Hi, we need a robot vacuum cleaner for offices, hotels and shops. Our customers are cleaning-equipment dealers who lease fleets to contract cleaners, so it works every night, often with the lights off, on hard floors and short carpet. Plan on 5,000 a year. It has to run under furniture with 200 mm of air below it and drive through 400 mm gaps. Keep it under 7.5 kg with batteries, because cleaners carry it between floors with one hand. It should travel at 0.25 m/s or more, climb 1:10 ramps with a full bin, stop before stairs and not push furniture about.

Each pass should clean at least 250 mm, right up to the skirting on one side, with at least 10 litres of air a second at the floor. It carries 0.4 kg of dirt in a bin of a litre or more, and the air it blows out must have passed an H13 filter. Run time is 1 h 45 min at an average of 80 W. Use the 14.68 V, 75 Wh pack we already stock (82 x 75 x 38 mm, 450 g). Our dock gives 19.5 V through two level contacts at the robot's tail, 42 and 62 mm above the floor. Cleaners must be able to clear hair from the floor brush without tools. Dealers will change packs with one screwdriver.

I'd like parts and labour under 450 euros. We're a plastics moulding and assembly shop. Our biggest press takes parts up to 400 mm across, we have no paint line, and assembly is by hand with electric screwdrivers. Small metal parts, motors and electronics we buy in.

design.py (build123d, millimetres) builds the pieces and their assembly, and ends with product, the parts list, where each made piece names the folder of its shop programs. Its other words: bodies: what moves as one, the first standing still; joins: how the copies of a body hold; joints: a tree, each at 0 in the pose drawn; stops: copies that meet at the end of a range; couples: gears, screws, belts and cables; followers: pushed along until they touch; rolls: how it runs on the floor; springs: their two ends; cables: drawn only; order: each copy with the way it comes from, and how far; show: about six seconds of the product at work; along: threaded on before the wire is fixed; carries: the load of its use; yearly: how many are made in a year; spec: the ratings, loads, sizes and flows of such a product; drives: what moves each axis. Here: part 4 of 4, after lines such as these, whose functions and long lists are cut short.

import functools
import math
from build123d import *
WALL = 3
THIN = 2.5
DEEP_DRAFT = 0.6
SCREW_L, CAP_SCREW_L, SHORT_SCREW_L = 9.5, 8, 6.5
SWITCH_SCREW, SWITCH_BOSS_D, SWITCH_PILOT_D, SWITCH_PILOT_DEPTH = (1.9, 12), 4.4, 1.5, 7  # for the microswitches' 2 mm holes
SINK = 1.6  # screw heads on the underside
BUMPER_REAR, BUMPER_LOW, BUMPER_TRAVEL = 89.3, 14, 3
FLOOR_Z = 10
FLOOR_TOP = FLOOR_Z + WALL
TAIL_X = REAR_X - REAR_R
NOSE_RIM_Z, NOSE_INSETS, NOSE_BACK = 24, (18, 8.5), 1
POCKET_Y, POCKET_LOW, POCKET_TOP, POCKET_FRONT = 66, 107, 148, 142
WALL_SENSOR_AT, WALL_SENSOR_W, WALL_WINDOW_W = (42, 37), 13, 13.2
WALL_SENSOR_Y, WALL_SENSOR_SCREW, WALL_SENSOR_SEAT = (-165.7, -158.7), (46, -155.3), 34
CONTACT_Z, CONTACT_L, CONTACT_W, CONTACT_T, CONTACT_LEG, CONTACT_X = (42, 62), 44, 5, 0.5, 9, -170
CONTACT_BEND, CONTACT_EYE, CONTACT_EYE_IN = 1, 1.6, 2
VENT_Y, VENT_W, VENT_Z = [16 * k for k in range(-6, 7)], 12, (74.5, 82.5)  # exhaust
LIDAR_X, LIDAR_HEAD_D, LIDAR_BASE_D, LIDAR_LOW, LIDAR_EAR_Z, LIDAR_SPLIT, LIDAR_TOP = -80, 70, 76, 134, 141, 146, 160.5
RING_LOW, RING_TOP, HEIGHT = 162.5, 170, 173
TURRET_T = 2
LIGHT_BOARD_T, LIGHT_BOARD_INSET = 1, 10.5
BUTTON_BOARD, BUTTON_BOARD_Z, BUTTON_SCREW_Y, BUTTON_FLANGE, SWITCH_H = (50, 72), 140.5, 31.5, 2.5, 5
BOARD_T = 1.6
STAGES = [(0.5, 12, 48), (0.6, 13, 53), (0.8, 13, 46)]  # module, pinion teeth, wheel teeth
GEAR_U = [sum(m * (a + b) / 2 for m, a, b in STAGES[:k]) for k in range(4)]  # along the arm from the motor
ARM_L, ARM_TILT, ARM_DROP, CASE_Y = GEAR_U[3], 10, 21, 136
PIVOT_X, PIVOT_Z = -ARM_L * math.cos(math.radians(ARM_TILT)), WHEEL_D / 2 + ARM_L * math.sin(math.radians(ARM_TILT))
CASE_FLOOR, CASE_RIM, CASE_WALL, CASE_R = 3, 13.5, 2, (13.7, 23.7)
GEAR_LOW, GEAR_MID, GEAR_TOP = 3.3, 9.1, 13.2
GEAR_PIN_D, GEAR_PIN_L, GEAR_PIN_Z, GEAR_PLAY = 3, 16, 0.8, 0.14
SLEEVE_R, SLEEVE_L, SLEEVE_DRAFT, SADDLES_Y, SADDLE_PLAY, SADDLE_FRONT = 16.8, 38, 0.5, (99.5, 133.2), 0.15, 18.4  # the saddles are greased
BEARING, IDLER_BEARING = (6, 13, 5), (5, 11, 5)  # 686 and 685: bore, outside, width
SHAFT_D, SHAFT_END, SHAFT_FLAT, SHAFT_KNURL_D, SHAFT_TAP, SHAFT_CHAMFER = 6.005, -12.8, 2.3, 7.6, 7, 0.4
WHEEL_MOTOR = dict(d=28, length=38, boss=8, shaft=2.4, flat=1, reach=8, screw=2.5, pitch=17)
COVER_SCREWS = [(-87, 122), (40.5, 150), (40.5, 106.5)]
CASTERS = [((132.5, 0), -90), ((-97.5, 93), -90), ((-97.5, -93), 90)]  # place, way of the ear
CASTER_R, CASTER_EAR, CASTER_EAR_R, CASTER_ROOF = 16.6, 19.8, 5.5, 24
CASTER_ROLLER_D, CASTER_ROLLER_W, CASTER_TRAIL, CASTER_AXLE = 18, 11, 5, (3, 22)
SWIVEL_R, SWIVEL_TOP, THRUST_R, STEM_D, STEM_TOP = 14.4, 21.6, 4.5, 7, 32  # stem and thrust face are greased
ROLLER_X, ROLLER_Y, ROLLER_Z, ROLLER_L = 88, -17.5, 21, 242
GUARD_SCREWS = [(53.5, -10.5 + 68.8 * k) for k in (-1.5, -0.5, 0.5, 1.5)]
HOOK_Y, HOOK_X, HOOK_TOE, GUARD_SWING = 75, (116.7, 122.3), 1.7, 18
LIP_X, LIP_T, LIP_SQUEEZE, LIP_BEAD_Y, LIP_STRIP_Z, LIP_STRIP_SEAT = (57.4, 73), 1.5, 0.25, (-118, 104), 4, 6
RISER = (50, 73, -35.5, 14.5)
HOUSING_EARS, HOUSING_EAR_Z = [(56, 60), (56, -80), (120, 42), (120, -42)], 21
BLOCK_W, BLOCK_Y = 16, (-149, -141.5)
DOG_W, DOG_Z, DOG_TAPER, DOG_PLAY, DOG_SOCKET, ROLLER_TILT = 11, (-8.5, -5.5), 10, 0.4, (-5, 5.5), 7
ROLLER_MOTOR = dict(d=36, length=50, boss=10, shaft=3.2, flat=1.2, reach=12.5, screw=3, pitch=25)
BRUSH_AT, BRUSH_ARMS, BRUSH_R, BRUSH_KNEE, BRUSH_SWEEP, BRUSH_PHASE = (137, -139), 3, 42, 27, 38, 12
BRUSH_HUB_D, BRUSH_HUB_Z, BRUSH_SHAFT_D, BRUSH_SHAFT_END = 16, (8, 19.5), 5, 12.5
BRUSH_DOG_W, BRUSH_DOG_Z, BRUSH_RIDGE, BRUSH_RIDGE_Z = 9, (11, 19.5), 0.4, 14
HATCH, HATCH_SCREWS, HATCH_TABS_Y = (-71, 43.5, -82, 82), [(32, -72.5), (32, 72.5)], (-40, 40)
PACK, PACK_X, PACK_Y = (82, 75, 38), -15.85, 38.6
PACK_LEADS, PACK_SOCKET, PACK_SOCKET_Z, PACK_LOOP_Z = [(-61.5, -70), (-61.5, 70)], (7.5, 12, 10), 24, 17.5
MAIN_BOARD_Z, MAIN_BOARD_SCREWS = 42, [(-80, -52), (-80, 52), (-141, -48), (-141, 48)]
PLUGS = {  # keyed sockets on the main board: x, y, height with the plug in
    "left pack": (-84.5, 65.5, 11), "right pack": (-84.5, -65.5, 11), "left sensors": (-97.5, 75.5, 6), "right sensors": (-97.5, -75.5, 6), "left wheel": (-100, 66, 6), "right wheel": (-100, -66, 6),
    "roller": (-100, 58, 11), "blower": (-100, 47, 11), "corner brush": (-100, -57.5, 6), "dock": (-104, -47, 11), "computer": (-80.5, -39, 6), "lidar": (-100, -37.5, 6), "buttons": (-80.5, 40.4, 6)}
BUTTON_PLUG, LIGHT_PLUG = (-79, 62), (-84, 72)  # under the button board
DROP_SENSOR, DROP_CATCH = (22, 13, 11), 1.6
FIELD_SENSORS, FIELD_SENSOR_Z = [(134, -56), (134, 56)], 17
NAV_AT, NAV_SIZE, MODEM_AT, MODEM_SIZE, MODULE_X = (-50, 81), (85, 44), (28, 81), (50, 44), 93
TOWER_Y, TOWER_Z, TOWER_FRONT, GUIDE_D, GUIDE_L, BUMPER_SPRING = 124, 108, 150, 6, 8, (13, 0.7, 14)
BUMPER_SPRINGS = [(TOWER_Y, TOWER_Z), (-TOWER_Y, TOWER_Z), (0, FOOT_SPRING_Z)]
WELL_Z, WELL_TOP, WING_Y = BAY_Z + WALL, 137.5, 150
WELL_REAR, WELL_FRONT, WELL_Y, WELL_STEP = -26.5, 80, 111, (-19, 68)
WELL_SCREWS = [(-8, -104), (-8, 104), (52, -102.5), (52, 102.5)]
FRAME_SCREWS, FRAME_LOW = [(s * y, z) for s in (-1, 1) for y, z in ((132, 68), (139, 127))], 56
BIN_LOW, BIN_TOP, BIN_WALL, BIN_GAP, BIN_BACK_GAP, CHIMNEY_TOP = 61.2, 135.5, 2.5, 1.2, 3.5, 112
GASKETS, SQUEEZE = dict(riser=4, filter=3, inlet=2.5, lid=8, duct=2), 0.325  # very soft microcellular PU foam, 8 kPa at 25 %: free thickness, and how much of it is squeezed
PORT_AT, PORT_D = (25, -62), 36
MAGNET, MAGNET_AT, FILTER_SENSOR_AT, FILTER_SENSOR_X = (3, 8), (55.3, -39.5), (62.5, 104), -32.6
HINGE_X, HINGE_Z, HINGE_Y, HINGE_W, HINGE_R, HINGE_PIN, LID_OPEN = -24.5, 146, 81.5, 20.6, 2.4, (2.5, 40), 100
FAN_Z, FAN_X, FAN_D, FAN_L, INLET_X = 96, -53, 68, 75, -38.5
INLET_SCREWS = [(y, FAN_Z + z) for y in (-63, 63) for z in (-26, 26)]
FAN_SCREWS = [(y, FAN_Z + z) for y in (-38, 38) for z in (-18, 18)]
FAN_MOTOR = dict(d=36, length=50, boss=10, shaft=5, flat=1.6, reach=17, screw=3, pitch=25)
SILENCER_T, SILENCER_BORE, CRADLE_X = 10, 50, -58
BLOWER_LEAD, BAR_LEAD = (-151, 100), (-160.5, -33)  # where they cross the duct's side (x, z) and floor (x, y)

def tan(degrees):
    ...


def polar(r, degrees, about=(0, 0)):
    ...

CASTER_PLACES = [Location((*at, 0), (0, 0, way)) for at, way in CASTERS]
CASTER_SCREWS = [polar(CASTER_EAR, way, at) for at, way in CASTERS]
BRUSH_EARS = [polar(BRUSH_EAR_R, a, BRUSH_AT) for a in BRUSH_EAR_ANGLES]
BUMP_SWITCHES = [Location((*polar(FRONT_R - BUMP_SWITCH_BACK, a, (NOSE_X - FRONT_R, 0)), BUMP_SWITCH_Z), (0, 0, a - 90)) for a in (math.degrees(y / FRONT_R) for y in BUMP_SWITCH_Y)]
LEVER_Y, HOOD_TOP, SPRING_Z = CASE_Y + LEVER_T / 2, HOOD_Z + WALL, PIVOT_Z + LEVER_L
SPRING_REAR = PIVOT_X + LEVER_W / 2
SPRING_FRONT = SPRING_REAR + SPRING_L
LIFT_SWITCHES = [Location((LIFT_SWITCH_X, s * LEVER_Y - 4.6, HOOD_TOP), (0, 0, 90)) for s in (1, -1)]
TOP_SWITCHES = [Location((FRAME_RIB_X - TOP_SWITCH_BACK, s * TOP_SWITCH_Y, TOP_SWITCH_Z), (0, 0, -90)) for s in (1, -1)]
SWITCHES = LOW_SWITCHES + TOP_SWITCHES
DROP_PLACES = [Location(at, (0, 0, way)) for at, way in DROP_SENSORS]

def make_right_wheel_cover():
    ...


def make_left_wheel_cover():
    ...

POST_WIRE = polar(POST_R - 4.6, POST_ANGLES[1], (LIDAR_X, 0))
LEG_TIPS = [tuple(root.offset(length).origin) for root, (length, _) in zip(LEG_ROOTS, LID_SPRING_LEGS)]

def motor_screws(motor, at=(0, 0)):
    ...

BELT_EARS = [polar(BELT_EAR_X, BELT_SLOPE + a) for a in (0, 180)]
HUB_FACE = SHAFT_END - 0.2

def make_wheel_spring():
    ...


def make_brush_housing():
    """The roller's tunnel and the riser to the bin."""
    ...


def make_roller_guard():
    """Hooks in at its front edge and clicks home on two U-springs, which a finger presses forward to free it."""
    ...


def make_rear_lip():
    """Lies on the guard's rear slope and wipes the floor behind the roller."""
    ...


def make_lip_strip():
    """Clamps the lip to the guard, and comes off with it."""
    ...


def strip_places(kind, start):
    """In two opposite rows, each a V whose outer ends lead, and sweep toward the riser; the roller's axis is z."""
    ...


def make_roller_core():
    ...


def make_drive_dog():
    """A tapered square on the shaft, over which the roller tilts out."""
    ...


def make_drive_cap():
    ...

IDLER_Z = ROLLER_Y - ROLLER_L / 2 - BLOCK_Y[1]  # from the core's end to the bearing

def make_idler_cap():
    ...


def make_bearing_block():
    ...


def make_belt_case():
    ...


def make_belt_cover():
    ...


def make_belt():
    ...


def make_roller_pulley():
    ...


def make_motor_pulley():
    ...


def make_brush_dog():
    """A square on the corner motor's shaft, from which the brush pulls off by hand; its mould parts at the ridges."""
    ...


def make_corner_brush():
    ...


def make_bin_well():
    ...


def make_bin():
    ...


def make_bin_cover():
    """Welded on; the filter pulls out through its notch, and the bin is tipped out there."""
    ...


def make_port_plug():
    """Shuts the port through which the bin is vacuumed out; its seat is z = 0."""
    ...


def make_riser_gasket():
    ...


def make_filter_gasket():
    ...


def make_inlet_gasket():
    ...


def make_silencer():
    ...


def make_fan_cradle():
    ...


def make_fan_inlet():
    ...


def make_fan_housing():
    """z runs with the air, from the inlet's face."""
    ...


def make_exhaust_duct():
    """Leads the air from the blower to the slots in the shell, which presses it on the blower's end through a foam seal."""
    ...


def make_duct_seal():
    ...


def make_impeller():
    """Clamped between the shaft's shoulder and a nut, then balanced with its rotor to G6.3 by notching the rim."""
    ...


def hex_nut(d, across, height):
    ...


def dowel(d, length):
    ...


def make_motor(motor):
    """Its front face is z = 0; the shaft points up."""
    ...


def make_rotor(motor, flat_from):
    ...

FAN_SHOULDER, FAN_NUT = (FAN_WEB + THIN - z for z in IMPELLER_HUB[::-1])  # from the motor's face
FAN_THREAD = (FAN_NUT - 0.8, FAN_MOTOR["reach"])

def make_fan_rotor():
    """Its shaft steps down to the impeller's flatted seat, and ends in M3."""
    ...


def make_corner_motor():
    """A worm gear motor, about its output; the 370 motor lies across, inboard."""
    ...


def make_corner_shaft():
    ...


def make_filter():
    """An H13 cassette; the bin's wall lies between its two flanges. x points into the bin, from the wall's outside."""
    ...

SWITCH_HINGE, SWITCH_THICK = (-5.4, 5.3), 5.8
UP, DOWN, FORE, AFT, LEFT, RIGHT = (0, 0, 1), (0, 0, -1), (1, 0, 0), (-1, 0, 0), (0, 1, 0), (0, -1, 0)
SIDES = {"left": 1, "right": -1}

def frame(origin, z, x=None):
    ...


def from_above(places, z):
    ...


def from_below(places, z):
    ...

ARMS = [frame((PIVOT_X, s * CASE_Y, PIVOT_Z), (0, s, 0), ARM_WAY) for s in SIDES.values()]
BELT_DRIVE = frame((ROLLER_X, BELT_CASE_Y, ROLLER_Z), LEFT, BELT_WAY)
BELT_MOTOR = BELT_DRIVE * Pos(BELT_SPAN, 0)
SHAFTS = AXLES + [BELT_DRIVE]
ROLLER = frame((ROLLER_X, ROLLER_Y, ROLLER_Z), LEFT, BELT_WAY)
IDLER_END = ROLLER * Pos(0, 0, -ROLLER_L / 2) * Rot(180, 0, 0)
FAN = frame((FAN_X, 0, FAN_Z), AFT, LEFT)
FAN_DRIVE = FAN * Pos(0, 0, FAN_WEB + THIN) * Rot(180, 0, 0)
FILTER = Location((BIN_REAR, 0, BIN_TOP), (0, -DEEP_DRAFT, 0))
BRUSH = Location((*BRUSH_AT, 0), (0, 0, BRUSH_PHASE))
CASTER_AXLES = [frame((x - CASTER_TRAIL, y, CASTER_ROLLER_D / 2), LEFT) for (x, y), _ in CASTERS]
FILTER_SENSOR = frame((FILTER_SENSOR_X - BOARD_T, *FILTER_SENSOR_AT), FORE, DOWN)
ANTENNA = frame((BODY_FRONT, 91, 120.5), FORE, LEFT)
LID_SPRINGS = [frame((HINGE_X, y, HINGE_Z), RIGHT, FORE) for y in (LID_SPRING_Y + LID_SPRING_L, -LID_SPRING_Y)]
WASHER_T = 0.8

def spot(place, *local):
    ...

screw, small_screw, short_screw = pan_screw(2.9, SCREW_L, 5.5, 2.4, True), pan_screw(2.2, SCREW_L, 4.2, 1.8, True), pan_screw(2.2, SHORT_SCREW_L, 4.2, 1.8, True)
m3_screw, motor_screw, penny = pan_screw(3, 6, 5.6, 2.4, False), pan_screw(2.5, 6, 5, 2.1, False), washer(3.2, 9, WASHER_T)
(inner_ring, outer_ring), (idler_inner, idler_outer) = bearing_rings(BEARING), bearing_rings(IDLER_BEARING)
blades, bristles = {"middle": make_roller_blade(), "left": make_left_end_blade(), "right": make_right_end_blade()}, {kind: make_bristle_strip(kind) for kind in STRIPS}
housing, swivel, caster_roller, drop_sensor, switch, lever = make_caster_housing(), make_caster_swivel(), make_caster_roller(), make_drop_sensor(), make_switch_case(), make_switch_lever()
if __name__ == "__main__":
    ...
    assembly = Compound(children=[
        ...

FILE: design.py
        *[place * frame((0, 0, HUB_FACE - WASHER_T), DOWN) * m3_screw for place in SHAFTS],  # Shaft screw with thread lock
        *[frame((SPRING_REAR, s * LEVER_Y, SPRING_Z), FORE, LEFT) * make_wheel_spring() for s in SIDES.values()],  # Wheel spring
        Pos() * make_left_wheel_cover(),  # Left wheel cover-1
        make_right_wheel_cover(),  # Right wheel cover-1
        *[place * screw for place in from_below([(x, s * y) for s in SIDES.values() for x, y in COVER_SCREWS], FLOOR_Z + SINK)],  # Cover screw
        *[place * housing for place in CASTER_PLACES],  # Caster housing
        *[Pos(*at) * swivel for at, _ in CASTERS],  # Caster swivel
        *[axle * caster_roller for axle in CASTER_AXLES],  # Caster roller
        *[axle * Pos(0, 0, -CASTER_AXLE[1] / 2) * dowel(*CASTER_AXLE) for axle in CASTER_AXLES],  # Caster axle
        *[Pos(*at, STEM_TOP) * penny for at, _ in CASTERS],  # Stem washer
        *[Pos(*at, STEM_TOP + WASHER_T) * screw for at, _ in CASTERS],  # Stem screw
        *[place * screw for place in from_below(CASTER_SCREWS, FLOOR_Z + SINK)],  # Caster screw
        make_brush_housing(),  # Brush housing-1
        *[place * screw for place in from_above(HOUSING_EARS, HOUSING_EAR_Z + THIN)],  # Housing screw
        ROLLER * make_roller_core(),  # Roller core-1
        *[ROLLER * place * blades["middle"] for place in strip_places("middle", 0)],  # Roller blade
        *[ROLLER * place * blades["left"] for place in strip_places("left", 0)],  # Left end blade
        *[ROLLER * place * blades["right"] for place in strip_places("right", 0)],  # Right end blade
        *[ROLLER * place * bristles["middle"] for place in strip_places("middle", 90)],  # Bristle strip
        *[ROLLER * place * bristles["left"] for place in strip_places("left", 90)],  # Left end bristle strip
        *[ROLLER * place * bristles["right"] for place in strip_places("right", 90)],  # Right end bristle strip
        ROLLER * Pos(0, 0, ROLLER_L / 2) * make_drive_cap(),  # Drive cap-1
        IDLER_END * make_idler_cap(),  # Idler cap-1
        IDLER_END * Pos(0, 0, IDLER_Z + IDLER_BEARING[2] - 16) * dowel(IDLER_BEARING[0], 16),  # Idler pin-1
        IDLER_END * Pos(0, 0, IDLER_Z) * idler_inner,  # Idler bearing inner ring-1
        IDLER_END * Pos(0, 0, IDLER_Z) * idler_outer,  # Idler bearing outer ring-1
        frame((ROLLER_X, BLOCK_Y[1], ROLLER_Z), RIGHT, FORE) * make_bearing_block(),  # Bearing block-1
        BELT_DRIVE * make_drive_dog(),  # Drive dog-1
        BELT_DRIVE * make_belt_case(),  # Belt case-1
        BELT_DRIVE * make_belt_cover(),  # Belt cover-1
        BELT_DRIVE * make_roller_pulley(),  # Roller pulley-1
        BELT_DRIVE * make_belt(),  # Toothed belt-1
        BELT_MOTOR * make_motor_pulley(),  # Motor pulley-1
        BELT_MOTOR * make_motor(ROLLER_MOTOR),  # Roller motor-1
        BELT_MOTOR * make_rotor(ROLLER_MOTOR, CASE_FLOOR),  # Roller motor rotor-1
        *[BELT_MOTOR * Pos(*at, CASE_FLOOR) * m3_screw for at in motor_screws(ROLLER_MOTOR)],  # Roller motor screw with thread lock
        *[BELT_DRIVE * Pos(*at, CASE_FLOOR - 0.5) * screw for at in BELT_EARS],  # Belt case screw
        make_roller_guard(),  # Roller guard-1
        make_rear_lip(),  # Rear lip-1
        make_lip_strip(),  # Lip strip-1
        *[place * screw for place in from_below(GUARD_SCREWS, LIP_STRIP_SEAT)],  # Guard screw
        Pos(*BRUSH_AT) * make_corner_motor(),  # Corner gear motor-1
        BRUSH * make_corner_shaft(),  # Corner gear motor shaft-1
        *[place * screw for place in from_above(BRUSH_EARS, NOSE_RIM_Z + THIN)],  # Gear motor screw
        BRUSH * make_corner_brush(),  # Corner brush-1
        BRUSH * make_brush_dog(),  # Brush dog-1
        BRUSH * frame((0, 0, BRUSH_DOG_Z[0]), DOWN) * m3_screw,  # Brush screw with thread lock-1
        make_bin_well(),  # Bin well-1
        *[place * screw for place in from_above(WELL_SCREWS, WELL_Z + THIN)],  # Well screw
        *[frame((WELL_FRONT + THIN - 3.6 + (WELL_TOP - z) * tan(DEEP_DRAFT), y, z), AFT) * screw for y, z in FRAME_SCREWS],  # Frame screw
        *[Pos(0, 0, z) * make_riser_gasket() for z in (WELL_Z + THIN, WELL_Z - GASKETS["riser"])],  # Riser gasket
        make_bin(),  # Bin-1
        make_bin_cover(),  # Bin cover-1
        Pos(*PORT_AT, BIN_TOP - 0.5) * make_port_plug(),  # Port plug-1
        FILTER * make_filter(),  # Filter-1
        FILTER * frame((-1.5, *MAGNET_AT), FORE) * dowel(*MAGNET),  # Filter magnet-1
        FILTER * frame((-1.5 - GASKETS["filter"], 0, 0), FORE, LEFT) * make_filter_gasket(),  # Filter gasket-1
        frame((INLET_X, 0, 0), FORE, LEFT) * make_inlet_gasket(),  # Inlet gasket-1
        make_fan_inlet(),  # Blower inlet-1
        *[frame((INLET_X - THIN, *at), AFT) * screw for at in INLET_SCREWS],  # Inlet screw
        FAN * make_fan_housing(),  # Blower housing-1
        *[frame((FAN_X - THIN, *at), AFT) * screw for at in FAN_SCREWS],  # Blower screw
        FAN * make_impeller(),  # Impeller-1
        FAN_DRIVE * make_motor(FAN_MOTOR),  # Blower motor-1
        FAN_DRIVE * make_fan_rotor(),  # Blower motor rotor-1
        FAN_DRIVE * Pos(0, 0, FAN_NUT) * hex_nut(3, 5.5, 2.4),  # Impeller nut with thread lock-1
        *[FAN_DRIVE * Pos(*at, THIN) * m3_screw for at in motor_screws(FAN_MOTOR)],  # Blower motor screw with thread lock
        FAN * Pos(0, 0, FAN_L - SILENCER_T) * make_silencer(),  # Silencer-1
        make_exhaust_duct(),  # Exhaust duct-1
        make_duct_seal(),  # Duct seal-1
        frame((CRADLE_X - 6, 0, 0), FORE, LEFT) * make_fan_cradle(),  # Blower cradle-1
    ])


# ======== The product
def each(name, *numbers):
    """each("Pin", 3): Pin-1 to Pin-3; each("Pin", 4, 6): Pin-4 to Pin-6."""
    return [f"{name}-{k}" for k in range(numbers[0] if len(numbers) > 1 else 1, numbers[-1] + 1)]


def put(copies, way=None, travel=30, **more):
    return {"put": [copies] if isinstance(copies, str) else copies, **({"from": list(way), "travel": travel} if way else {}), **more}


def made(names, material, finish, **more):
    return {name: {"folder": name.lower().replace(" ", "_"), "material": material, "finish": finish, **more} for name in names.split(", ")}


def bought(names, what, **more):
    return {name: {"bought": what, **more} for name in names.split(", ")}


def motor_unit(name, what, motor, grams, **shaft):
    threads = [{"male": False, "d": motor["screw"], "pitch": {2.5: 0.45, 3: 0.5}[motor["screw"]], "from": [*at, 0], "to": [*at, -4.5]} for at in motor_screws(motor)]
    return {**bought(name, what, material="steel", finish="zinc steel", grams=0.75 * grams, threads=threads), **bought(name + " rotor", what, material="steel", finish="steel", grams=0.25 * grams, **shaft)}


def hinge(name, on, moves, at, axis, **more):
    return {"name": name, "type": "hinge", "on": on, "moves": moves, "at": list(at), "axis": list(axis), **more}


def shaft_group(n, s, wheel):
    """A gear or pulley is pressed on its shaft before this meets a bearing."""
    return {"group": f"shaft {n}", "steps": [put(f"Output shaft-{n}"), put(wheel, (0, -s, 0))]}


def drive_steps(n, s, case):
    """A gearcase with its first bearing and shaft."""
    out = (0, s, 0)
    return [put(case), put([f"Bearing inner ring-{2 * n - 1}", f"Bearing outer ring-{2 * n - 1}"], out), put(f"@shaft {n}", out, 40)]


def closing_steps(n, s, lid):
    out = (0, s, 0)
    return [put([f"Bearing inner ring-{2 * n}", f"Bearing outer ring-{2 * n}"], out), put(lid, out), put(each("Case screw", 3 * n - 2, 3 * n), out)]


GREY, DECK_GREY, BLACK, UNDERSIDE = "#85817d plastic", "#464544 plastic", "#1d1d1f plastic", "#55524f plastic"
bodies, joins, joints, couples, followers, springs, stops, groups = {"chassis": ["Chassis-1"]}, [], [], [], [], [], [], []

for n, (side, s) in enumerate(SIDES.items(), 1):
    arm, case, out, back = ARMS[n - 1], f"{side.title()} gearcase-1", (0, s, 0), (0, -s, 0)
    bodies |= {
        f"{side} arm": [case, f"Gearcase cover-{n}", f"Wheel motor-{n}", *each("Motor screw with thread lock", 2 * n - 1, 2 * n), *each("Gear pin", 2 * n - 1, 2 * n), *each("Bearing outer ring", 2 * n - 1, 2 * n), *each("Case screw", 3 * n - 2, 3 * n)],
        f"{side} rotor": [f"Wheel motor rotor-{n}", f"Motor pinion-{n}"],
        f"{side} first gear": [f"First gear-{n}"],
        f"{side} second gear": [f"Second gear-{n}"],
        f"{side} wheel": [f"{name}-{n}" for name in ("Output gear", "Output shaft", "Wheel hub", "Tyre", "Shaft washer", "Shaft screw with thread lock")] + each("Bearing inner ring", 2 * n - 1, 2 * n),
    }
    joints.append(hinge(f"{side} arm", "chassis", f"{side} arm", spot(arm, 0, 0, -SLEEVE_L / 2), LEFT, range=[0, ARM_DROP], lifted=True))
    train = [f"{side} {name}" for name in ("rotor", "first gear", "second gear", "wheel")]
    gears = [f"{name}-{n}" for name in ("Motor pinion", "First gear", "Second gear", "Output gear")]
    joints += [hinge(name, f"{side} arm", name, spot(arm, u, 0, GEAR_MID), LEFT) for name, u in zip(train, GEAR_U)]
    couples += [{"follows": train[k], "drive": train[k + 1], "ratio": -STAGES[k][2] / STAGES[k][1], "between": gears[k:k + 2]} for k in (2, 1, 0)]
    stops += [{"joint": f"{side} arm", "at": at, "between": [case, "Chassis-1"]} for at in (0, ARM_DROP)]
    springs.append({"copy": f"Wheel spring-{n}", "from": ["chassis", [SPRING_FRONT, s * LEVER_Y, SPRING_Z]], "to": [f"{side} arm", [SPRING_REAR, s * LEVER_Y, SPRING_Z]]})
    joins += [[pin, case, "press"] for pin in each("Gear pin", 2 * n - 1, 2 * n)]
    joins += [[gears[0], f"Wheel motor rotor-{n}", "glue"], [gears[3], f"Output shaft-{n}", "press"], [f"Tyre-{n}", f"Wheel hub-{n}", "overmould"], [f"Hinge pin-{n}", f"Hinge leaf-{n}", "press"], [f"{side.title()} pad-1", "Lid-1", "glue"], [f"Battery pad-{n}", "Chassis-1", "glue"]]
    groups += [{"group": f"{side} wheel", "steps": [put(f"Wheel hub-{n}"), put(f"Tyre-{n}", in_place="poured")]},  # the tyre is injected round the hub
               shaft_group(n, s, gears[3]),
               {"group": f"{side} drive", "steps": [
                   *drive_steps(n, s, case), put([f"Wheel motor-{n}", f"Wheel motor rotor-{n}"], back, 55), put(each("Motor screw with thread lock", 2 * n - 1, 2 * n), out), put(gears[0], out), put(each("Gear pin", 2 * n - 1, 2 * n), out),
                   put(gears[1], out), put(gears[2], out), *closing_steps(n, s, f"Gearcase cover-{n}"), put(f"@{side} wheel", back), put(f"Shaft washer-{n}", back), put(f"Shaft screw with thread lock-{n}", back)]}]

for n, ((at, _), axle) in enumerate(zip(CASTERS, CASTER_AXLES), 1):
    name = ("front", "left", "right")[n - 1] + " caster"
    bodies |= {name: [f"{part}-{n}" for part in ("Caster swivel", "Caster axle", "Stem washer", "Stem screw")], f"{name} roller": [f"Caster roller-{n}"]}
    joints += [hinge(name, "chassis", name, (*at, CASTER_ROOF), UP), hinge(f"{name} roller", name, f"{name} roller", spot(axle), LEFT)]
    joins.append([f"Caster axle-{n}", f"Caster swivel-{n}", "press"])
    groups.append({"group": name, "steps": [put(f"Caster swivel-{n}"), put(f"Caster roller-{n}", DOWN), put(f"Caster axle-{n}", LEFT), put(f"Caster housing-{n}", UP), put(f"Stem washer-{n}", UP), put(f"Stem screw-{n}", UP)]})

for n, (place, presser) in enumerate(zip(SWITCHES, ["Left gearcase-1", "Right gearcase-1"] + 2 * ["Bumper-1"] + 2 * ["Bumper panel-1"]), 1):
    name = f"lift switch {n}" if n < 3 else f"bump switch {n - 2}"
    bodies[name] = [f"Microswitch lever-{n}"]
    joints.append(hinge(name, "chassis", name, spot(place, *SWITCH_HINGE, SWITCH_THICK / 2), DOWN, range=[0, 10.5]))
    followers.append({"joint": name, "between": [f"Microswitch lever-{n}", presser], "toward": -1})

ROWS = [(start + 180 * k, each(middle, 4 * k + 1, 4 * k + 4) + [f"{side} end {end}-{k + 1}" for side in ("Left", "Right")]) for start, middle, end in ((90, "Roller blade", "blade"), (180, "Bristle strip", "bristle strip")) for k in (0, 1)]
ALL_STRIPS = [strip for _, row in ROWS for strip in row]
springs += [{"copy": f"Bumper spring-{n}", "from": ["chassis", [TOWER_FRONT, *at]], "to": ["bumper", [TOWER_FRONT + BUMPER_SPRING[2], *at]]} for n, at in enumerate(BUMPER_SPRINGS, 1)]
springs += [{"copy": f"Lid spring-{n}", "from": ["chassis", spot(place, *LEG_TIPS[0])], "to": ["lid", spot(place, *LEG_TIPS[1])]} for n, place in enumerate(LID_SPRINGS, 1)]

bodies |= {
    "roller": ["Roller core-1", *ALL_STRIPS, "Drive cap-1", "Idler cap-1", "Idler pin-1", "Idler bearing inner ring-1", "Drive dog-1", "Shaft washer-3", "Shaft screw with thread lock-3", "Output shaft-3", "Roller pulley-1", *each("Bearing inner ring", 5, 6)],
    "roller rotor": ["Roller motor rotor-1", "Motor pulley-1"],
    "corner brush": ["Corner brush-1", "Brush dog-1", "Corner gear motor shaft-1", "Brush screw with thread lock-1"],
    "impeller": ["Impeller-1", "Blower motor rotor-1", "Impeller nut with thread lock-1"],
    "lidar head": ["Lidar head-1"],
    "bumper": ["Bumper-1", "Bumper panel-1", *each("Panel screw", 4), *each("Bumper washer", 2), *each("Bumper screw", 2)],
    "lid": ["Lid-1", "Left pad-1", "Right pad-1", *each("Hinge leaf", 2), *each("Hinge pin", 2), *each("Leaf screw", 4), "Latch strike-1", *each("Strike screw", 2), "Lid pad-1"],
}
joints += [
    hinge("roller", "chassis", "roller", spot(ROLLER), LEFT),
    hinge("roller rotor", "chassis", "roller rotor", spot(BELT_MOTOR), LEFT),
    hinge("corner brush", "chassis", "corner brush", (*BRUSH_AT, NOSE_RIM_Z), UP),
    hinge("blower", "chassis", "impeller", spot(FAN_DRIVE), FORE),
    hinge("lidar", "chassis", "lidar head", (LIDAR_X, 0, LIDAR_SPLIT), UP),
    hinge("lid", "chassis", "lid", (HINGE_X, 0, HINGE_Z), RIGHT, range=[0, LID_OPEN], holds_by="hand"),  # the latch holds it shut, and a push 1.5 beyond frees it; its springs swing it open until it leans on the deck; the latch's jaws aren't drawn
    {"name": "bumper", "type": "slide", "on": "chassis", "moves": "bumper", "at": [TOWER_FRONT, 0, TOWER_Z], "axis": list(AFT), "range": [0, BUMPER_TRAVEL]},  # it also yaws when a corner is hit, and gives sideways in its slotted guides
]
couples.append({"follows": "roller rotor", "drive": "roller", "between": ["Motor pulley-1", "Roller pulley-1"], "belt": "Toothed belt-1"})
stops += [{"joint": "bumper", "at": 0, "between": ["Bumper washer-1", "Handle frame-1"]}, {"joint": "bumper", "at": BUMPER_TRAVEL, "between": ["Bumper-1", "Chassis-1"]},
          {"joint": "lid", "at": 0, "between": ["Latch strike-1", "Push latch-1"]}, {"joint": "lid", "at": LID_OPEN, "between": ["Lid-1", "Rear deck-1"]}]
joins += [[part, "Roller core-1", "glue"] for part in [*ALL_STRIPS, "Drive cap-1", "Idler cap-1"]]
joins += [[f"Bearing inner ring-{k}", f"Output shaft-{(k + 1) // 2}", "press"] for k in range(1, 7)]
joins += [[f"Bearing outer ring-{k}", seat, "press"] for k, seat in ((1, "Left gearcase-1"), (3, "Right gearcase-1"), (5, "Belt case-1"))]
joins += [[part, "Chassis-1", "snap"] for part in each("Drop sensor", 4)] + [[part, "Rear shell-1", "glue"] for part in each("Charging bar", 2)]
joins += [[a + "-1", b + "-1", "press"] for a, b in (("Idler pin", "Idler cap"), ("Idler bearing inner ring", "Idler pin"), ("Idler bearing outer ring", "Bearing block"), ("Silencer", "Blower housing"))]
joins += [[a + "-1", b + "-1", "snap"] for a, b in (("Push latch", "Bin well"), ("Roller guard", "Chassis"), ("Port plug", "Bin cover"), ("Filter", "Bin cover"), ("Corner brush", "Brush dog"))]
joins += [[a + "-1", b + "-1", "glue"] for a, b in (("Riser gasket", "Bin well"), ("Filter gasket", "Filter"), ("Inlet gasket", "Blower inlet"), ("Blower cradle", "Chassis"), ("Antenna", "Handle frame"), ("Lid pad", "Lid"), ("Filter magnet", "Filter"), ("Duct seal", "Exhaust duct"), ("Motor pulley", "Roller motor rotor"))]
joins += [["Roller pulley-1", "Output shaft-3", "press"], ["Riser gasket-2", "Bin well-1", "glue"], ["Bin-1", "Bin well-1", "rests"]]
joins.append(["Bin cover-1", "Bin-1", "weld"])  # ultrasonic; the ridge that melts isn't drawn

groups += [
    {"group": "roller", "steps": [
        put("Roller core-1"), put("Drive cap-1", LEFT), put("Idler cap-1", RIGHT),
        *[put(row, Vector(spot(ROLLER, *polar(1, way), 0)) - ROLLER.position) for way, row in ROWS],
        put("Idler pin-1", RIGHT), put(["Idler bearing inner ring-1", "Idler bearing outer ring-1"], RIGHT), put("Bearing block-1", RIGHT)]},
    shaft_group(3, 1, "Roller pulley-1"),
    {"group": "belt drive", "steps": [
        *drive_steps(3, 1, "Belt case-1"), put(["Roller motor-1", "Roller motor rotor-1"], RIGHT), put(each("Roller motor screw with thread lock", 2), LEFT), put("Toothed belt-1", LEFT), put("Motor pulley-1", LEFT),
        *closing_steps(3, 1, "Belt cover-1"), put("Drive dog-1", RIGHT), put("Shaft washer-3", RIGHT), put("Shaft screw with thread lock-3", RIGHT)]},
    {"group": "roller unit", "steps": [put("Brush housing-1"), put("@belt drive", LEFT, 80), put(each("Belt case screw", 2), LEFT)]},
    {"group": "blower", "steps": [
        put("Blower housing-1"), put(["Blower motor-1", "Blower motor rotor-1"], AFT, 80), put(each("Blower motor screw with thread lock", 2), FORE), put("Impeller-1", FORE), put("Impeller nut with thread lock-1", FORE), put("Silencer-1", AFT),
        put("Blower inlet-1", FORE), put(each("Blower screw", 4), AFT), put("Inlet gasket-1", FORE)]},
    {"group": "lid", "steps": [put("Lid-1"), put("Left pad-1", LEFT), put("Right pad-1", RIGHT), put([*each("Hinge leaf", 2), "Latch strike-1", "Lid pad-1"], DOWN), put(each("Leaf screw", 4) + each("Strike screw", 2), DOWN)]},
    {"group": "well", "steps": [
        put("Bin well-1"), put("Riser gasket-1", UP, 90), put("Riser gasket-2", DOWN), put("Push latch-1", UP), put("Filter sensor-1", AFT), put("Sensor screw-4", AFT), put("@blower", AFT), put(each("Inlet screw", 4), AFT),
        put("Handle frame-1", FORE), put(each("Frame screw", 4), AFT), put(["Navigation computer-1", "Cellular modem-1", "Antenna-1"], FORE, 70), put(each("Module screw", 4), FORE, 70),
        *[put([f"Microswitch-{n}", f"Microswitch lever-{n}"], UP) for n in (5, 6)], put(each("Switch screw", 5, 6), UP)]},
    {"group": "bumper", "steps": [put("Bumper-1"), put("Bumper panel-1", UP), put(each("Panel screw", 4), DOWN, 15)]},
    {"group": "shell", "steps": [put("Rear shell-1"), put(each("Charging bar", 2), AFT)]},
    {"group": "duct", "steps": [put("Exhaust duct-1"), put("Duct seal-1", AFT)]},
    {"group": "bin", "steps": [put("Bin-1"), put("Bin cover-1", UP), put("Port plug-1", UP), put("Filter-1", (-tan(DEEP_DRAFT), 0, 1), 80), put("Filter magnet-1", AFT), put("Filter gasket-1", AFT)]},
    {"group": "turret", "steps": [put("Turret base-1"), put("Light board-1", UP), put("Light ring-1", UP), put("Turret cap-1", UP), put(each("Cap screw", 3), DOWN)]},
    {"group": "deck", "steps": [
        put("Rear deck-1"), put("@turret", UP), put(each("Post screw", 4), DOWN), put(["Lidar base-1", "Lidar head-1"], DOWN, 70), put(each("Lidar screw", 4), DOWN),
        put("Button pad-1", DOWN, 60), put("Button board-1", DOWN, 60), put(each("Button board screw", 2), DOWN)]},
    {"group": "guard", "steps": [put("Roller guard-1"), put("Rear lip-1", DOWN), put("Lip strip-1", DOWN), put(each("Guard screw", 4), DOWN)]},
]
order = groups + [
    put("Chassis-1"), put(each("Drop sensor", 4) + each("Magnetic field sensor", 2) + ["Wall sensor-1"], UP), *[put([f"Microswitch-{n}", f"Microswitch lever-{n}"], UP) for n in range(1, 5)], put(each("Switch screw", 4) + each("Sensor screw", 3), UP),
    put(each("Battery pad", 2), DOWN, 50), put("Blower cradle-1", UP),
    put("@left drive", DOWN, 110), put("@right drive", DOWN, 110), put(["Left wheel cover-1", "Right wheel cover-1"], DOWN, 50), put(each("Cover screw", 6), DOWN), put(each("Wheel spring", 2), UP),
    put("@roller unit", UP, 60), put(each("Housing screw", 4), UP), put(["Corner gear motor-1", "Corner gear motor shaft-1"], UP), put(each("Gear motor screw", 2), UP),
    put("Nose cover-1", UP, 80), put(each("Nose screw", 2), UP, 75), put("Main board-1", UP), put(each("Board screw", 4), UP), put("@well", UP, 100), put(each("Well screw", 4), UP, 90), put("@duct", AFT),
    put(each("Bumper spring", 3), FORE), put("@bumper", FORE, 95), put(each("Bumper washer", 2), AFT, 70), put(each("Bumper screw", 2), AFT, 70),
    put("@shell", path=[[-6, 0, 1.6], [-250, 0, 0]]), put(each("Shell screw", 4), UP), put("@bin", UP, 90), put(each("Lid spring", 2), UP), put("@lid", UP, 45), put("Hinge pin-1", path=[[0, -HINGE_PIN[1] - 3, 0], [-30, 0, 0]]), put("Hinge pin-2", path=[[0, HINGE_PIN[1] + 3, 0], [-30, 0, 0]]),
    put("@deck", UP, 70), put(each("Deck screw", 2), DOWN, 135), *[put(f"@{name} caster", DOWN, 40) for name in ("front", "left", "right")], put(each("Caster screw", 3), DOWN),
    put("@roller", turn={"at": spot(BELT_DRIVE, 0, 0, sum(DOG_Z) / 2), "axis": list(FORE), "angle": ROLLER_TILT}, path=[[0, -12, -12 * tan(ROLLER_TILT)], [0, 0, -50]]),
    put("@guard", turn={"at": [HOOK_X[1] - 0.3, 0, FLOOR_Z], "axis": list(RIGHT), "angle": GUARD_SWING}, path=[[-1.1, 0, 0], [0, 0, -30]]),
    put("Brush dog-1", DOWN), put("Brush screw with thread lock-1", DOWN), put("Corner brush-1", DOWN), put(each("Battery pack", 2), DOWN, 55),
    put("Battery hatch-1", turn={"at": [HATCH[0], 0, FLOOR_TOP], "axis": list(LEFT), "angle": 8}, path=[[5, 0, -0.7], [0, 0, -30]]), put(each("Hatch screw", 2), DOWN),
]


def lead(d, finish, *corners, ends_on="chassis"):
    """A cable along straight runs, bent at each corner to three diameters' radius or more."""
    points = [Vector(corner) for corner in corners]
    ways = [(b - a).normalized() for a, b in zip(points, points[1:])]
    through = [(points[0], ways[0])]
    for corner, before, after in zip(points[1:], ways, ways[1:]):
        reach = 3.2 * d * tan(before.get_angle(after) / 2)
        through += [(corner - before * reach, before), (corner + after * reach, after)]
    through = [["chassis", [round(v, 2) for v in at], [round(v, 3) for v in way]] for at, way in through + [(points[-1], ways[-1])]]
    through[-1][0] = ends_on
    return {"d": d, "finish": finish, "through": through}


def pair(d, apart, *corners):
    """A supply core and its return, side by side."""
    return [lead(d, finish, *[Vector(*corner) + Vector(*apart) * s / 2 for corner in corners]) for s, finish in ((1, POWER), (-1, MOTOR))]


def plug(name, rise_to, pin=0):
    x, y, height = PLUGS[name]
    return [(x + pin, y, MAIN_BOARD_Z + BOARD_T + height), (x + pin, y, rise_to)]


def channel(s, y, z=38, crosses=True):
    """Forward beside the battery bay, then inboard and over the roller's tunnel."""
    run = [(-80, s * (y - 3), z + 19), (-62, s * y, z), (35, s * y, z)]
    return run + [(66, s * (y - 40), 50.5), (104, s * (y - 40), 50.5)] if crosses else run[:2]


def onto(place, z, clear=9):
    return [spot(place, 0, 0, z + clear), spot(place, 0, 0, z)]


def to_terminals(place):
    return [spot(place, 0, -14, SWITCH_THICK / 2), spot(place, 0, -5, SWITCH_THICK / 2)]


def service_loop(s):
    """Two loose turns beside the blower, which let the deck stand beside the robot while it is plugged in."""
    corners = [(-100, 50), (-100, 80), (-59, 80), (-59, 50)] * 2
    return [(x, s * y, 92 + 3 * k) for k, (x, y) in enumerate(corners)]


# Rails: VBAT 14.68 V, 10 A (17 A peak) from the two packs, each through a 10 A fuse and an ideal diode, so that packs of unlike charge can be fitted together.
#   The dock gives 19.5 V, 4.7 A through the bars and a 7 A fuse to one 2.1 A charger a pack, which the main controller allows by that pack's thermistor, and to VBAT through a diode.
#   The chargers' controllers take their supply from the dock too, so that they hold their switches open while the robot is off.
#   VMOT 14.68 V, 9 A (16 A peak) from VBAT through a switch that the main and the safety controller must both hold on. The safety controller opens it at a drop, a lifted wheel,
#   a missing bin or filter, or a press on the middle key (there is no other stop button).
#   5 V, 2 A and 3.3 V, 0.5 A from VBAT behind a power latch: the middle key or the dock switches on, a long press or a low pack off.
# Wheel motors: VMOT, one DRV8313 bridge each with a shunt that limits it to 0.9 A; MOSFETs short the phases as a brake while VMOT is off; phases and Hall encoder in one 8-core cable.
# Roller (5 A fuse) and blower motor (7 A): VMOT to their own drivers, with speed command and tacho, 4 cores. Corner gear motor (1 A): VMOT, low-side switch with diode, and Hall encoder, 5 cores.
# Drop, wall, field and filter sensors, bump and lift switches: 3.3 V, to the controllers' inputs through the left and right sensor plugs; each has a plug of its own at its end of the loom.
# Lidar and navigation computer: 5 V and serial lines; the computer feeds the modem, and that its antenna.
# Button board: three keys, and 5 V, switched, for the warning light, which plugs into it; two leads of 3 cores.
# A cable of several cores is one lead, and its plug is part of the socket's height
SIGNAL, POWER, MOTOR = "#c9c9c4 plastic", "#b3261e plastic", "black rubber"
SENSOR_TOP = DROP_SENSOR[2] - WALL
cables = []
for n, (side, s) in enumerate(SIDES.items(), 1):
    sensors, (hole_x, hole_y), top = f"{side} sensors", PACK_LEADS[-n], to_terminals(TOP_SWITCHES[n - 1])
    to_pack = [*plug(f"{side} pack", 70), (hole_x, hole_y, 70), (hole_x, hole_y, PACK_LOOP_Z), (hole_x, s * PACK_Y, PACK_LOOP_Z), (hole_x, s * PACK_Y, FLOOR_TOP + PACK_SOCKET_Z)]  # the loop lets the pack down to unplug it
    cables += [
        *pair(2.4, (2.6, -2.6 * s, 0), *to_pack), lead(1.2, SIGNAL, *[Vector(*at) + (1.3, 1.3 * s, 0) for at in to_pack]),  # plus, minus and thermistor
        lead(3, MOTOR, *plug(f"{side} wheel", 68), (-84, s * 72.5, 68), (PIVOT_X, s * 80, 61), (PIVOT_X, s * (CASE_Y - WHEEL_MOTOR["length"]), 59), ends_on=f"{side} arm"),
        lead(1.4, SIGNAL, *plug(sensors, 80, 9.5), (-60, s * 100, 92), (-30, s * 122, 92), (-15.8, s * 122, spot(LIFT_SWITCHES[n - 1], 0, 0, SWITCH_THICK / 2)[2]), *to_terminals(LIFT_SWITCHES[n - 1])),
        lead(1.4, SIGNAL, *plug(sensors, 57, 7), *channel(s, 84)[:-1], (108.5, s * 44, 50.5), (108.5, s * 44, 102), (116, s * 88, 102), (116, s * 88, top[0][2]), (top[0][0], s * 88, top[0][2]), *top),
        lead(1.4, SIGNAL, *plug(sensors, 57, 4), *channel(s, 86), (130, s * 50, 27), *onto(Pos(FIELD_SENSORS[-n][0] + 8, FIELD_SENSORS[-n][1], FIELD_SENSOR_Z), 4, 5.5)),
        lead(1.4, SIGNAL, *plug(sensors, 57, 1), *channel(s, 88), (124, s * 60, 38), (138, s * 72, 33), *to_terminals(BUMP_SWITCHES[n - 1])),
    ]
cables += [
    lead(1.8, SIGNAL, *plug("left sensors", 57, -2), *channel(1, 90), (120, 62, 34), (134, 100, 31), (135, 126, 31), *onto(DROP_PLACES[0], SENSOR_TOP, 10)),
    lead(1.8, SIGNAL, *plug("left sensors", 57, -8), (-119, 72, 57), (-119, 72, 38), (-124, 50, 33), (-146, 28, 31), spot(DROP_PLACES[3], DROP_SENSOR[0] / 2, 0, 4)),
    lead(1.8, SIGNAL, *plug("right sensors", 57, -2), *channel(-1, 90), (120, -62, 34), *onto(DROP_PLACES[1], SENSOR_TOP, 7.5)),
    lead(1.8, SIGNAL, *plug("right sensors", 57, -5.8), *channel(-1, 92.2, crosses=False), (61.5, -92.2, 38), (61.5, -135, 36), *onto(DROP_PLACES[2], SENSOR_TOP)),
    lead(1.4, SIGNAL, *plug("right sensors", 57, -9.4), *channel(-1, 94.4, crosses=False), (58.5, -94.4, 38), (58.5, -146.5, 40), (WALL_SENSOR_AT[0] - 1.5, -146.5, 40), (WALL_SENSOR_AT[0] - 1.5, WALL_SENSOR_Y[1], 40)),
    lead(3.2, MOTOR, *plug("roller", 74), (-84, 88, 74), (-64, 92, 43), (36, 92, 43), (68, 56, 50.5), (96, 56, 50.5), (120, 40, 56), spot(BELT_MOTOR, 0, 0, -ROLLER_MOTOR["length"] - 6), spot(BELT_MOTOR, 0, 0, -ROLLER_MOTOR["length"])),
    lead(2.4, MOTOR, *plug("corner brush", 74), (-84, -89, 74), (-64, -92, 43), (36, -92, 43), (68, -56, 50.5), (104, -56, 50.5), (126, -62, 46), (BRUSH_AT[0] - 11, BRUSH_AT[1] + 50, 46)),
    lead(1.6, MOTOR, *plug("computer", 83, 2.6), (-77.4, -84.4, 83), (-62, -84.4, 49), (34, -84.4, 49), (61, -55.4, 53.8), (101, -55.4, 53.8), (101, -55.4, NAV_AT[1] - NAV_SIZE[1] / 2 + 6)),
    lead(3, SIGNAL, *plug("computer", 80), (-80, -87, 80), (-64, -87, 46), (36, -87, 46), (62, -58, 53.8), (101, -58, 53.8), (101, -58, NAV_AT[1] - NAV_SIZE[1] / 2 + 6)),
    *[lead(1.6, finish, (MODULE_X + 3.3, NAV_AT[0] + NAV_SIZE[0] / 2 - 11, NAV_AT[1] + dz), (MODULE_X + 3.3, MODEM_AT[0] - MODEM_SIZE[0] / 2 + 11, MODEM_AT[1] + dz)) for dz, finish in ((2, POWER), (0, MOTOR), (-2, SIGNAL))],
    lead(1.2, MOTOR, (MODULE_X + 3.3, MODEM_AT[0] + MODEM_SIZE[0] / 2 - 11, 90), (MODULE_X + 3.3, 100, 90), (MODULE_X + 3.3, 100, 101), (115, 100, 101), *onto(ANTENNA * Pos(9, 0), 0.8, 28.2)),
    lead(5, MOTOR, *plug("blower", 76), (-112, 68, BLOWER_LEAD[1]), (BLOWER_LEAD[0], 67, BLOWER_LEAD[1]), (BLOWER_LEAD[0], 10, BLOWER_LEAD[1]), (spot(FAN_DRIVE, 0, 0, -FAN_MOTOR["length"])[0], 10, BLOWER_LEAD[1])),
    lead(1.4, SIGNAL, *plug("left sensors", 84, -5), (-70, 76, 86), (-48, FILTER_SENSOR_AT[0], 96), spot(FILTER_SENSOR, 8, 0, 0)),
    lead(2.4, SIGNAL, *plug("lidar", 62), *service_loop(-1), (-90, -30, 124), (-90, -30, LIDAR_LOW)),
    *pair(2, (1.3, 1.3, 0), *plug("buttons", 62), (-80.5, 50, 88), *service_loop(1)[:-1], (-59, BUTTON_PLUG[1], 115), (*BUTTON_PLUG, 120), (*BUTTON_PLUG, BUTTON_BOARD_Z - 6)),
    *pair(0.8, (0.9, 0, 0), (*LIGHT_PLUG, BUTTON_BOARD_Z - 4.5), (*LIGHT_PLUG, 127), (*POST_WIRE, 127), (*POST_WIRE, RING_LOW + TURRET_T + LIGHT_BOARD_T)),
    lead(2, POWER, *plug("dock", 64, -2), (-109, -66, 64), (-122, -66, 50), (*BAR_LEAD, 48), (*BAR_LEAD, CONTACT_Z[1]), (CONTACT_X - CONTACT_T + CONTACT_LEG - CONTACT_EYE_IN, -CONTACT_L / 2, CONTACT_Z[1])),
    lead(2, MOTOR, *plug("dock", 68, 2), (-112, -71, 68), (-128, -56, 50), (-152, -44, 47), (-160, -32, CONTACT_Z[0]), (CONTACT_X - CONTACT_T + CONTACT_LEG - CONTACT_EYE_IN, -CONTACT_L / 2, CONTACT_Z[0])),
]

product = {
    "name": "Commercial robot vacuum cleaner",
    "yearly": 5000,
    "pieces": {
        **made("Rear shell, Bumper", "PC-ABS", GREY),
        **made("Rear deck, Bumper panel, Turret cap", "PC-ABS", DECK_GREY),
        **made("Lid, Turret base", "PC-ABS", "#27272a plastic"),
        **made("Battery hatch", "PBT-GF30 V0", "#27272a plastic"),
        **made("Left pad, Right pad", "ABS", "#757170 plastic"),
        **made("Chassis, Nose cover, Left wheel cover, Right wheel cover", "PBT-GF30 V0", UNDERSIDE),
        **made("Roller guard, Lip strip", "PA6-GF30", UNDERSIDE),
        **made("Handle frame", "PA6-GF30", "#302f2e plastic"),
        **made("Bin well, Brush housing, Blower inlet, Roller core, Drive cap, Idler cap, Left gearcase, Right gearcase, Gearcase cover, Belt case, Belt cover", "PBT-GF30", BLACK),
        **made("Exhaust duct", "PC-ABS", BLACK),
        **made("Light ring", "PC", "#e0141e plastic"),
        **made("Bin, Bin cover", "PC", "#9aa0a6 plastic"),
        **made("Wheel hub, Hinge leaf, Blower housing, Impeller", "PA6-GF30", BLACK),
        **made("First gear, Output gear, Roller pulley, Drive dog, Brush dog, Bearing block", "acetal (POM)", "white plastic"),
        **made("Second gear", "PA6", "#d8cfb4 plastic"),
        **made("Caster swivel, Caster roller", "PA6", "#3a3a3c plastic"),  # a conductive grade drains static charge
        **made("Caster housing", "acetal (POM)", BLACK),
        **made("Tyre", "TPU", "#a9a9a7 plastic"),
        **made("Corner brush, Port plug", "TPU", BLACK),
        **made("Button pad", "silicone", "#202022 plastic"),
        **made("Roller blade, Left end blade, Right end blade", "rubber NBR", "#6c7884 plastic"),
        **made("Rear lip", "TPU", "#8d8b88 plastic"),
        **made("Blower cradle", "rubber EPDM", "#8d8b88 plastic"),
        **made("Riser gasket, Filter gasket, Inlet gasket, Silencer, Battery pad, Lid pad", "foam", "dark grey foam"),
        **made("Motor pinion", "brass C360", "brass"),
        **made("Output shaft", "stainless steel 303", "stainless steel", threads=[{"male": False, "d": 3, "pitch": 0.5, "from": [0, 0, SHAFT_END], "to": [0, 0, SHAFT_END + SHAFT_TAP]}]),
        **made("Charging bar", "phosphor bronze", "nickel"),
        **made("Wheel spring, Bumper spring, Lid spring", "spring steel", "zinc steel"),
        **made("Main board, Button board, Light board", "FR4", "green"),
        **bought("Nose screw, Lidar screw, Deck screw, Shell screw, Panel screw, Bumper screw, Board screw, Module screw, Hatch screw, Cover screw, Stem screw, Caster screw, Housing screw, Belt case screw, Guard screw, Gear motor screw, Well screw, Frame screw, Inlet screw, Blower screw", f"TAPPING 2.9x{SCREW_L}"),
        **bought("Post screw, Case screw", f"TAPPING 2.2x{SCREW_L}"),
        **bought("Cap screw", f"TAPPING 2.2x{CAP_SCREW_L}"),
        **bought("Leaf screw, Strike screw, Sensor screw, Button board screw", f"TAPPING 2.2x{SHORT_SCREW_L}"),
        **bought("Switch screw", "TAPPING %gx%g" % SWITCH_SCREW),
        **bought("Shaft screw with thread lock, Roller motor screw with thread lock, Blower motor screw with thread lock, Brush screw with thread lock", "ISO7045 M3x6"),
        **bought("Motor screw with thread lock", "ISO7045 M2.5x6"),
        **bought("Impeller nut with thread lock", "ISO4032 M3"),
        **bought("Bumper washer, Shaft washer, Stem washer", "large or penny washer ISO7093 M3, 9 x 0.8, zinc steel", material="steel", finish="zinc steel", grams=0.35),
        **bought("Hinge pin", "steel pin %gx%g, knurled at one end" % HINGE_PIN, material="steel", finish="steel", grams=1.5),
        **bought("Gear pin", f"ISO2338 {GEAR_PIN_D}x{GEAR_PIN_L}"),
        **bought("Caster axle", "steel pin %gx%g, knurled at one end" % CASTER_AXLE, material="steel", finish="steel", grams=1.2),
        **bought("Idler pin", "steel pin 5x16 m6, knurled at one end", material="steel", finish="steel", grams=2.4),
        **bought("Bearing inner ring, Bearing outer ring", "BEARING 686"), **bought("Idler bearing inner ring, Idler bearing outer ring", "BEARING 685"),
        **bought("Toothed belt", "timing belt GT2 round-tooth 2 mm pitch, 6 wide, endless, 158 long, 79 teeth", material="rubber", finish="black rubber", grams=1.2, flexible=True),
        **bought("Motor pulley", "timing pulley GT2, 12 teeth, one flange, D-bore 3.2, aluminium", material="aluminium", finish="aluminium", grams=0.8),
        **motor_unit("Wheel motor", "brushless motor 2838 with Hall encoder, 14.4 V 8 W, 4500 rpm", WHEEL_MOTOR, 105),
        **motor_unit("Roller motor", "brushless motor 3650 with driver and Hall encoder, 14.4 V 30 W, 5000 rpm", ROLLER_MOTOR, 200),
        **motor_unit("Blower motor", "brushless motor 3650 with driver and Hall encoder, 14.4 V 60 W, 20000 rpm, shaft with shoulder and M3 end", FAN_MOTOR, 200,
                     threads=[{"male": True, "d": 3, "pitch": 0.5, "from": [0, 0, FAN_THREAD[0]], "to": [0, 0, FAN_THREAD[1]]}]),
        **bought("Corner gear motor", "worm gear motor 370 with Hall encoder, 30:1, 14.4 V 3 W, 200 rpm", material="steel", finish="zinc steel", grams=110),
        **bought("Corner gear motor shaft", "worm gear motor 370 with Hall encoder, 30:1, 14.4 V 3 W, 200 rpm", material="steel", finish="steel", grams=6, threads=[{"male": False, "d": 3, "pitch": 0.5, "from": [0, 0, BRUSH_SHAFT_END], "to": [0, 0, BRUSH_SHAFT_END + 6]}]),
        **bought("Lidar base", "360 degree lidar scanner with motor and angle encoder, 5 V 2 W", material="PC", finish=BLACK, grams=125),
        **bought("Lidar head", "360 degree lidar scanner with motor and angle encoder, 5 V 2 W", material="PC", finish="#101012 plastic", grams=70),
        **bought("Battery pack", "lithium-ion battery pack 4S2P 18650, 14.68 V 5.1 Ah 75 Wh, with protection and thermistor", material="PC", finish="#2a5db0 plastic", grams=450),
        **bought("Filter", "washable H13 pleated filter cassette, 530 cm2", material="ABS", finish="white plastic", grams=45),
        **bought("Filter magnet", "neodymium magnet N42, %g x %g" % MAGNET, material="steel", finish="nickel", grams=0.4),
        **bought("Bristle strip", "nylon bristle strip, trimmed", material="PA6", finish="#e8e4de plastic", grams=0.7, flexible=True),
        **bought("Left end bristle strip, Right end bristle strip", "nylon bristle strip, trimmed short", material="PA6", finish="#e8e4de plastic", grams=0.4, flexible=True),
        **bought("Duct seal", "self-adhesive soft PU foam tape, 2.5 wide, 2 thick, 370 long", material="foam", finish="dark grey foam", grams=0.3, flexible=True),
        **bought("Drop sensor", "twin infrared drop sensor, 3.3 V 0.1 W", material="PC", finish="#101012 plastic", grams=5),
        **bought("Wall sensor", "infrared wall distance sensor, 3.3 V 0.1 W", material="PC", finish="#101012 plastic", grams=3),
        **bought("Magnetic field sensor", "magnetic field sensor module, 3.3 V", material="FR4", finish="green plastic", grams=1.5),
        **bought("Filter sensor", "Hall switch module, 2 mT, 3.3 V", material="FR4", finish="green plastic", grams=1.5),
        **bought("Navigation computer", "Linux navigation computer module with inertial unit and heat sink, 5 V 4 W", material="aluminium", finish="blackened steel", grams=70),
        **bought("Cellular modem", "2G and LTE-M modem module, 5 V 1 W", material="FR4", finish="green plastic", grams=15),
        **bought("Antenna", "self-adhesive LTE antenna", material="FR4", finish=BLACK, grams=3),
        **bought("Push latch", "snap-in push-push latch, 8 x 12 body, holds 30 N", material="acetal", finish=BLACK, grams=2),
        **bought("Latch strike", "screw-on strike for a push-push latch", material="acetal", finish=BLACK, grams=0.5),
        **bought("Microswitch", "dust-sealed lever microswitch, 12.8 x 6.5, 30 V 0.1 A", material="pbt", finish="black plastic", grams=0.5),
        **bought("Microswitch lever", "dust-sealed lever microswitch, 12.8 x 6.5, 30 V 0.1 A", material="stainless steel 301", finish="stainless steel", grams=0.1),
    },
    "bodies": bodies, "joins": joins, "joints": joints, "couples": couples, "followers": followers, "springs": springs, "stops": stops, "cables": cables, "order": order,
    "drives": [
        *[{"joint": f"{side} wheel", "by": [f"Wheel motor-{n}", f"Wheel motor rotor-{n}"], "rated": 0.5, "peak": 0.8, "speed": 430} for n, side in enumerate(SIDES, 1)],
        {"joint": "roller", "by": ["Roller motor-1", "Roller motor rotor-1"], "rated": 0.14, "peak": 0.3, "speed": 9000},
        {"joint": "corner brush", "by": ["Corner gear motor-1", "Corner gear motor shaft-1"], "rated": 0.05, "peak": 0.15, "speed": 1200},
        {"joint": "blower", "by": ["Blower motor-1", "Blower motor rotor-1"], "rated": 0.022, "peak": 0.05, "speed": 120000},
        {"joint": "lidar", "by": ["Lidar base-1", "Lidar head-1"], "rated": 0.005, "peak": 0.015, "speed": 2160},
    ],
    "rolls": {"along": list(FORE), "wheels": [[f"{side} wheel", f"Tyre-{n}"] for n, side in enumerate(SIDES, 1)] + [[f"{name} caster roller", f"Caster roller-{n}"] for n, name in enumerate(("front", "left", "right"), 1)]},
    "show": [
        {"light": True, "move": {"lidar": 360, "blower": 720}, "seconds": 0.6},
        {"move": {"roll": 400, "roller": 1440, "corner brush": 720, "lidar": 1440, "blower": 3600}, "seconds": 2.2, "steady": True},
        {"move": {"bumper": BUMPER_TRAVEL}, "seconds": 0.3},
        {"move": {"bumper": 0, "roll": 250, "roller": 2160, "corner brush": 1080, "lidar": 1800, "blower": 4320}, "seconds": 1},
        {"move": {"lid": LID_OPEN}, "seconds": 1.1},
        {"move": {"lid": 0}, "seconds": 0.9},
    ],
    "carries": [{"on": ["Bin-1"], "newtons": 4}],
    "spec": {"size": [346, 344, 173], "grams": 6500, "volts": 14.68, "watts": 80, "run_hours": 1.75, "loads": [{"on": "Handle frame-1", "newtons": 65, "way": list(UP), "at": [130, 0, POCKET_TOP - WALL]}], "flows": [
        {"of": "air", "in": [RISER[0] + 10, ROLLER_Y, ROLLER_Z + 8], "out": [25, 0, FAN_Z], "bore": 20},  # from the nozzle into the bin
        {"of": "air", "in": [INLET_X, 0, FAN_Z], "out": [TAIL_X + 10, 0, sum(VENT_Z) / 2], "bore": 5}]},  # from the filter's clean side to the slots
}
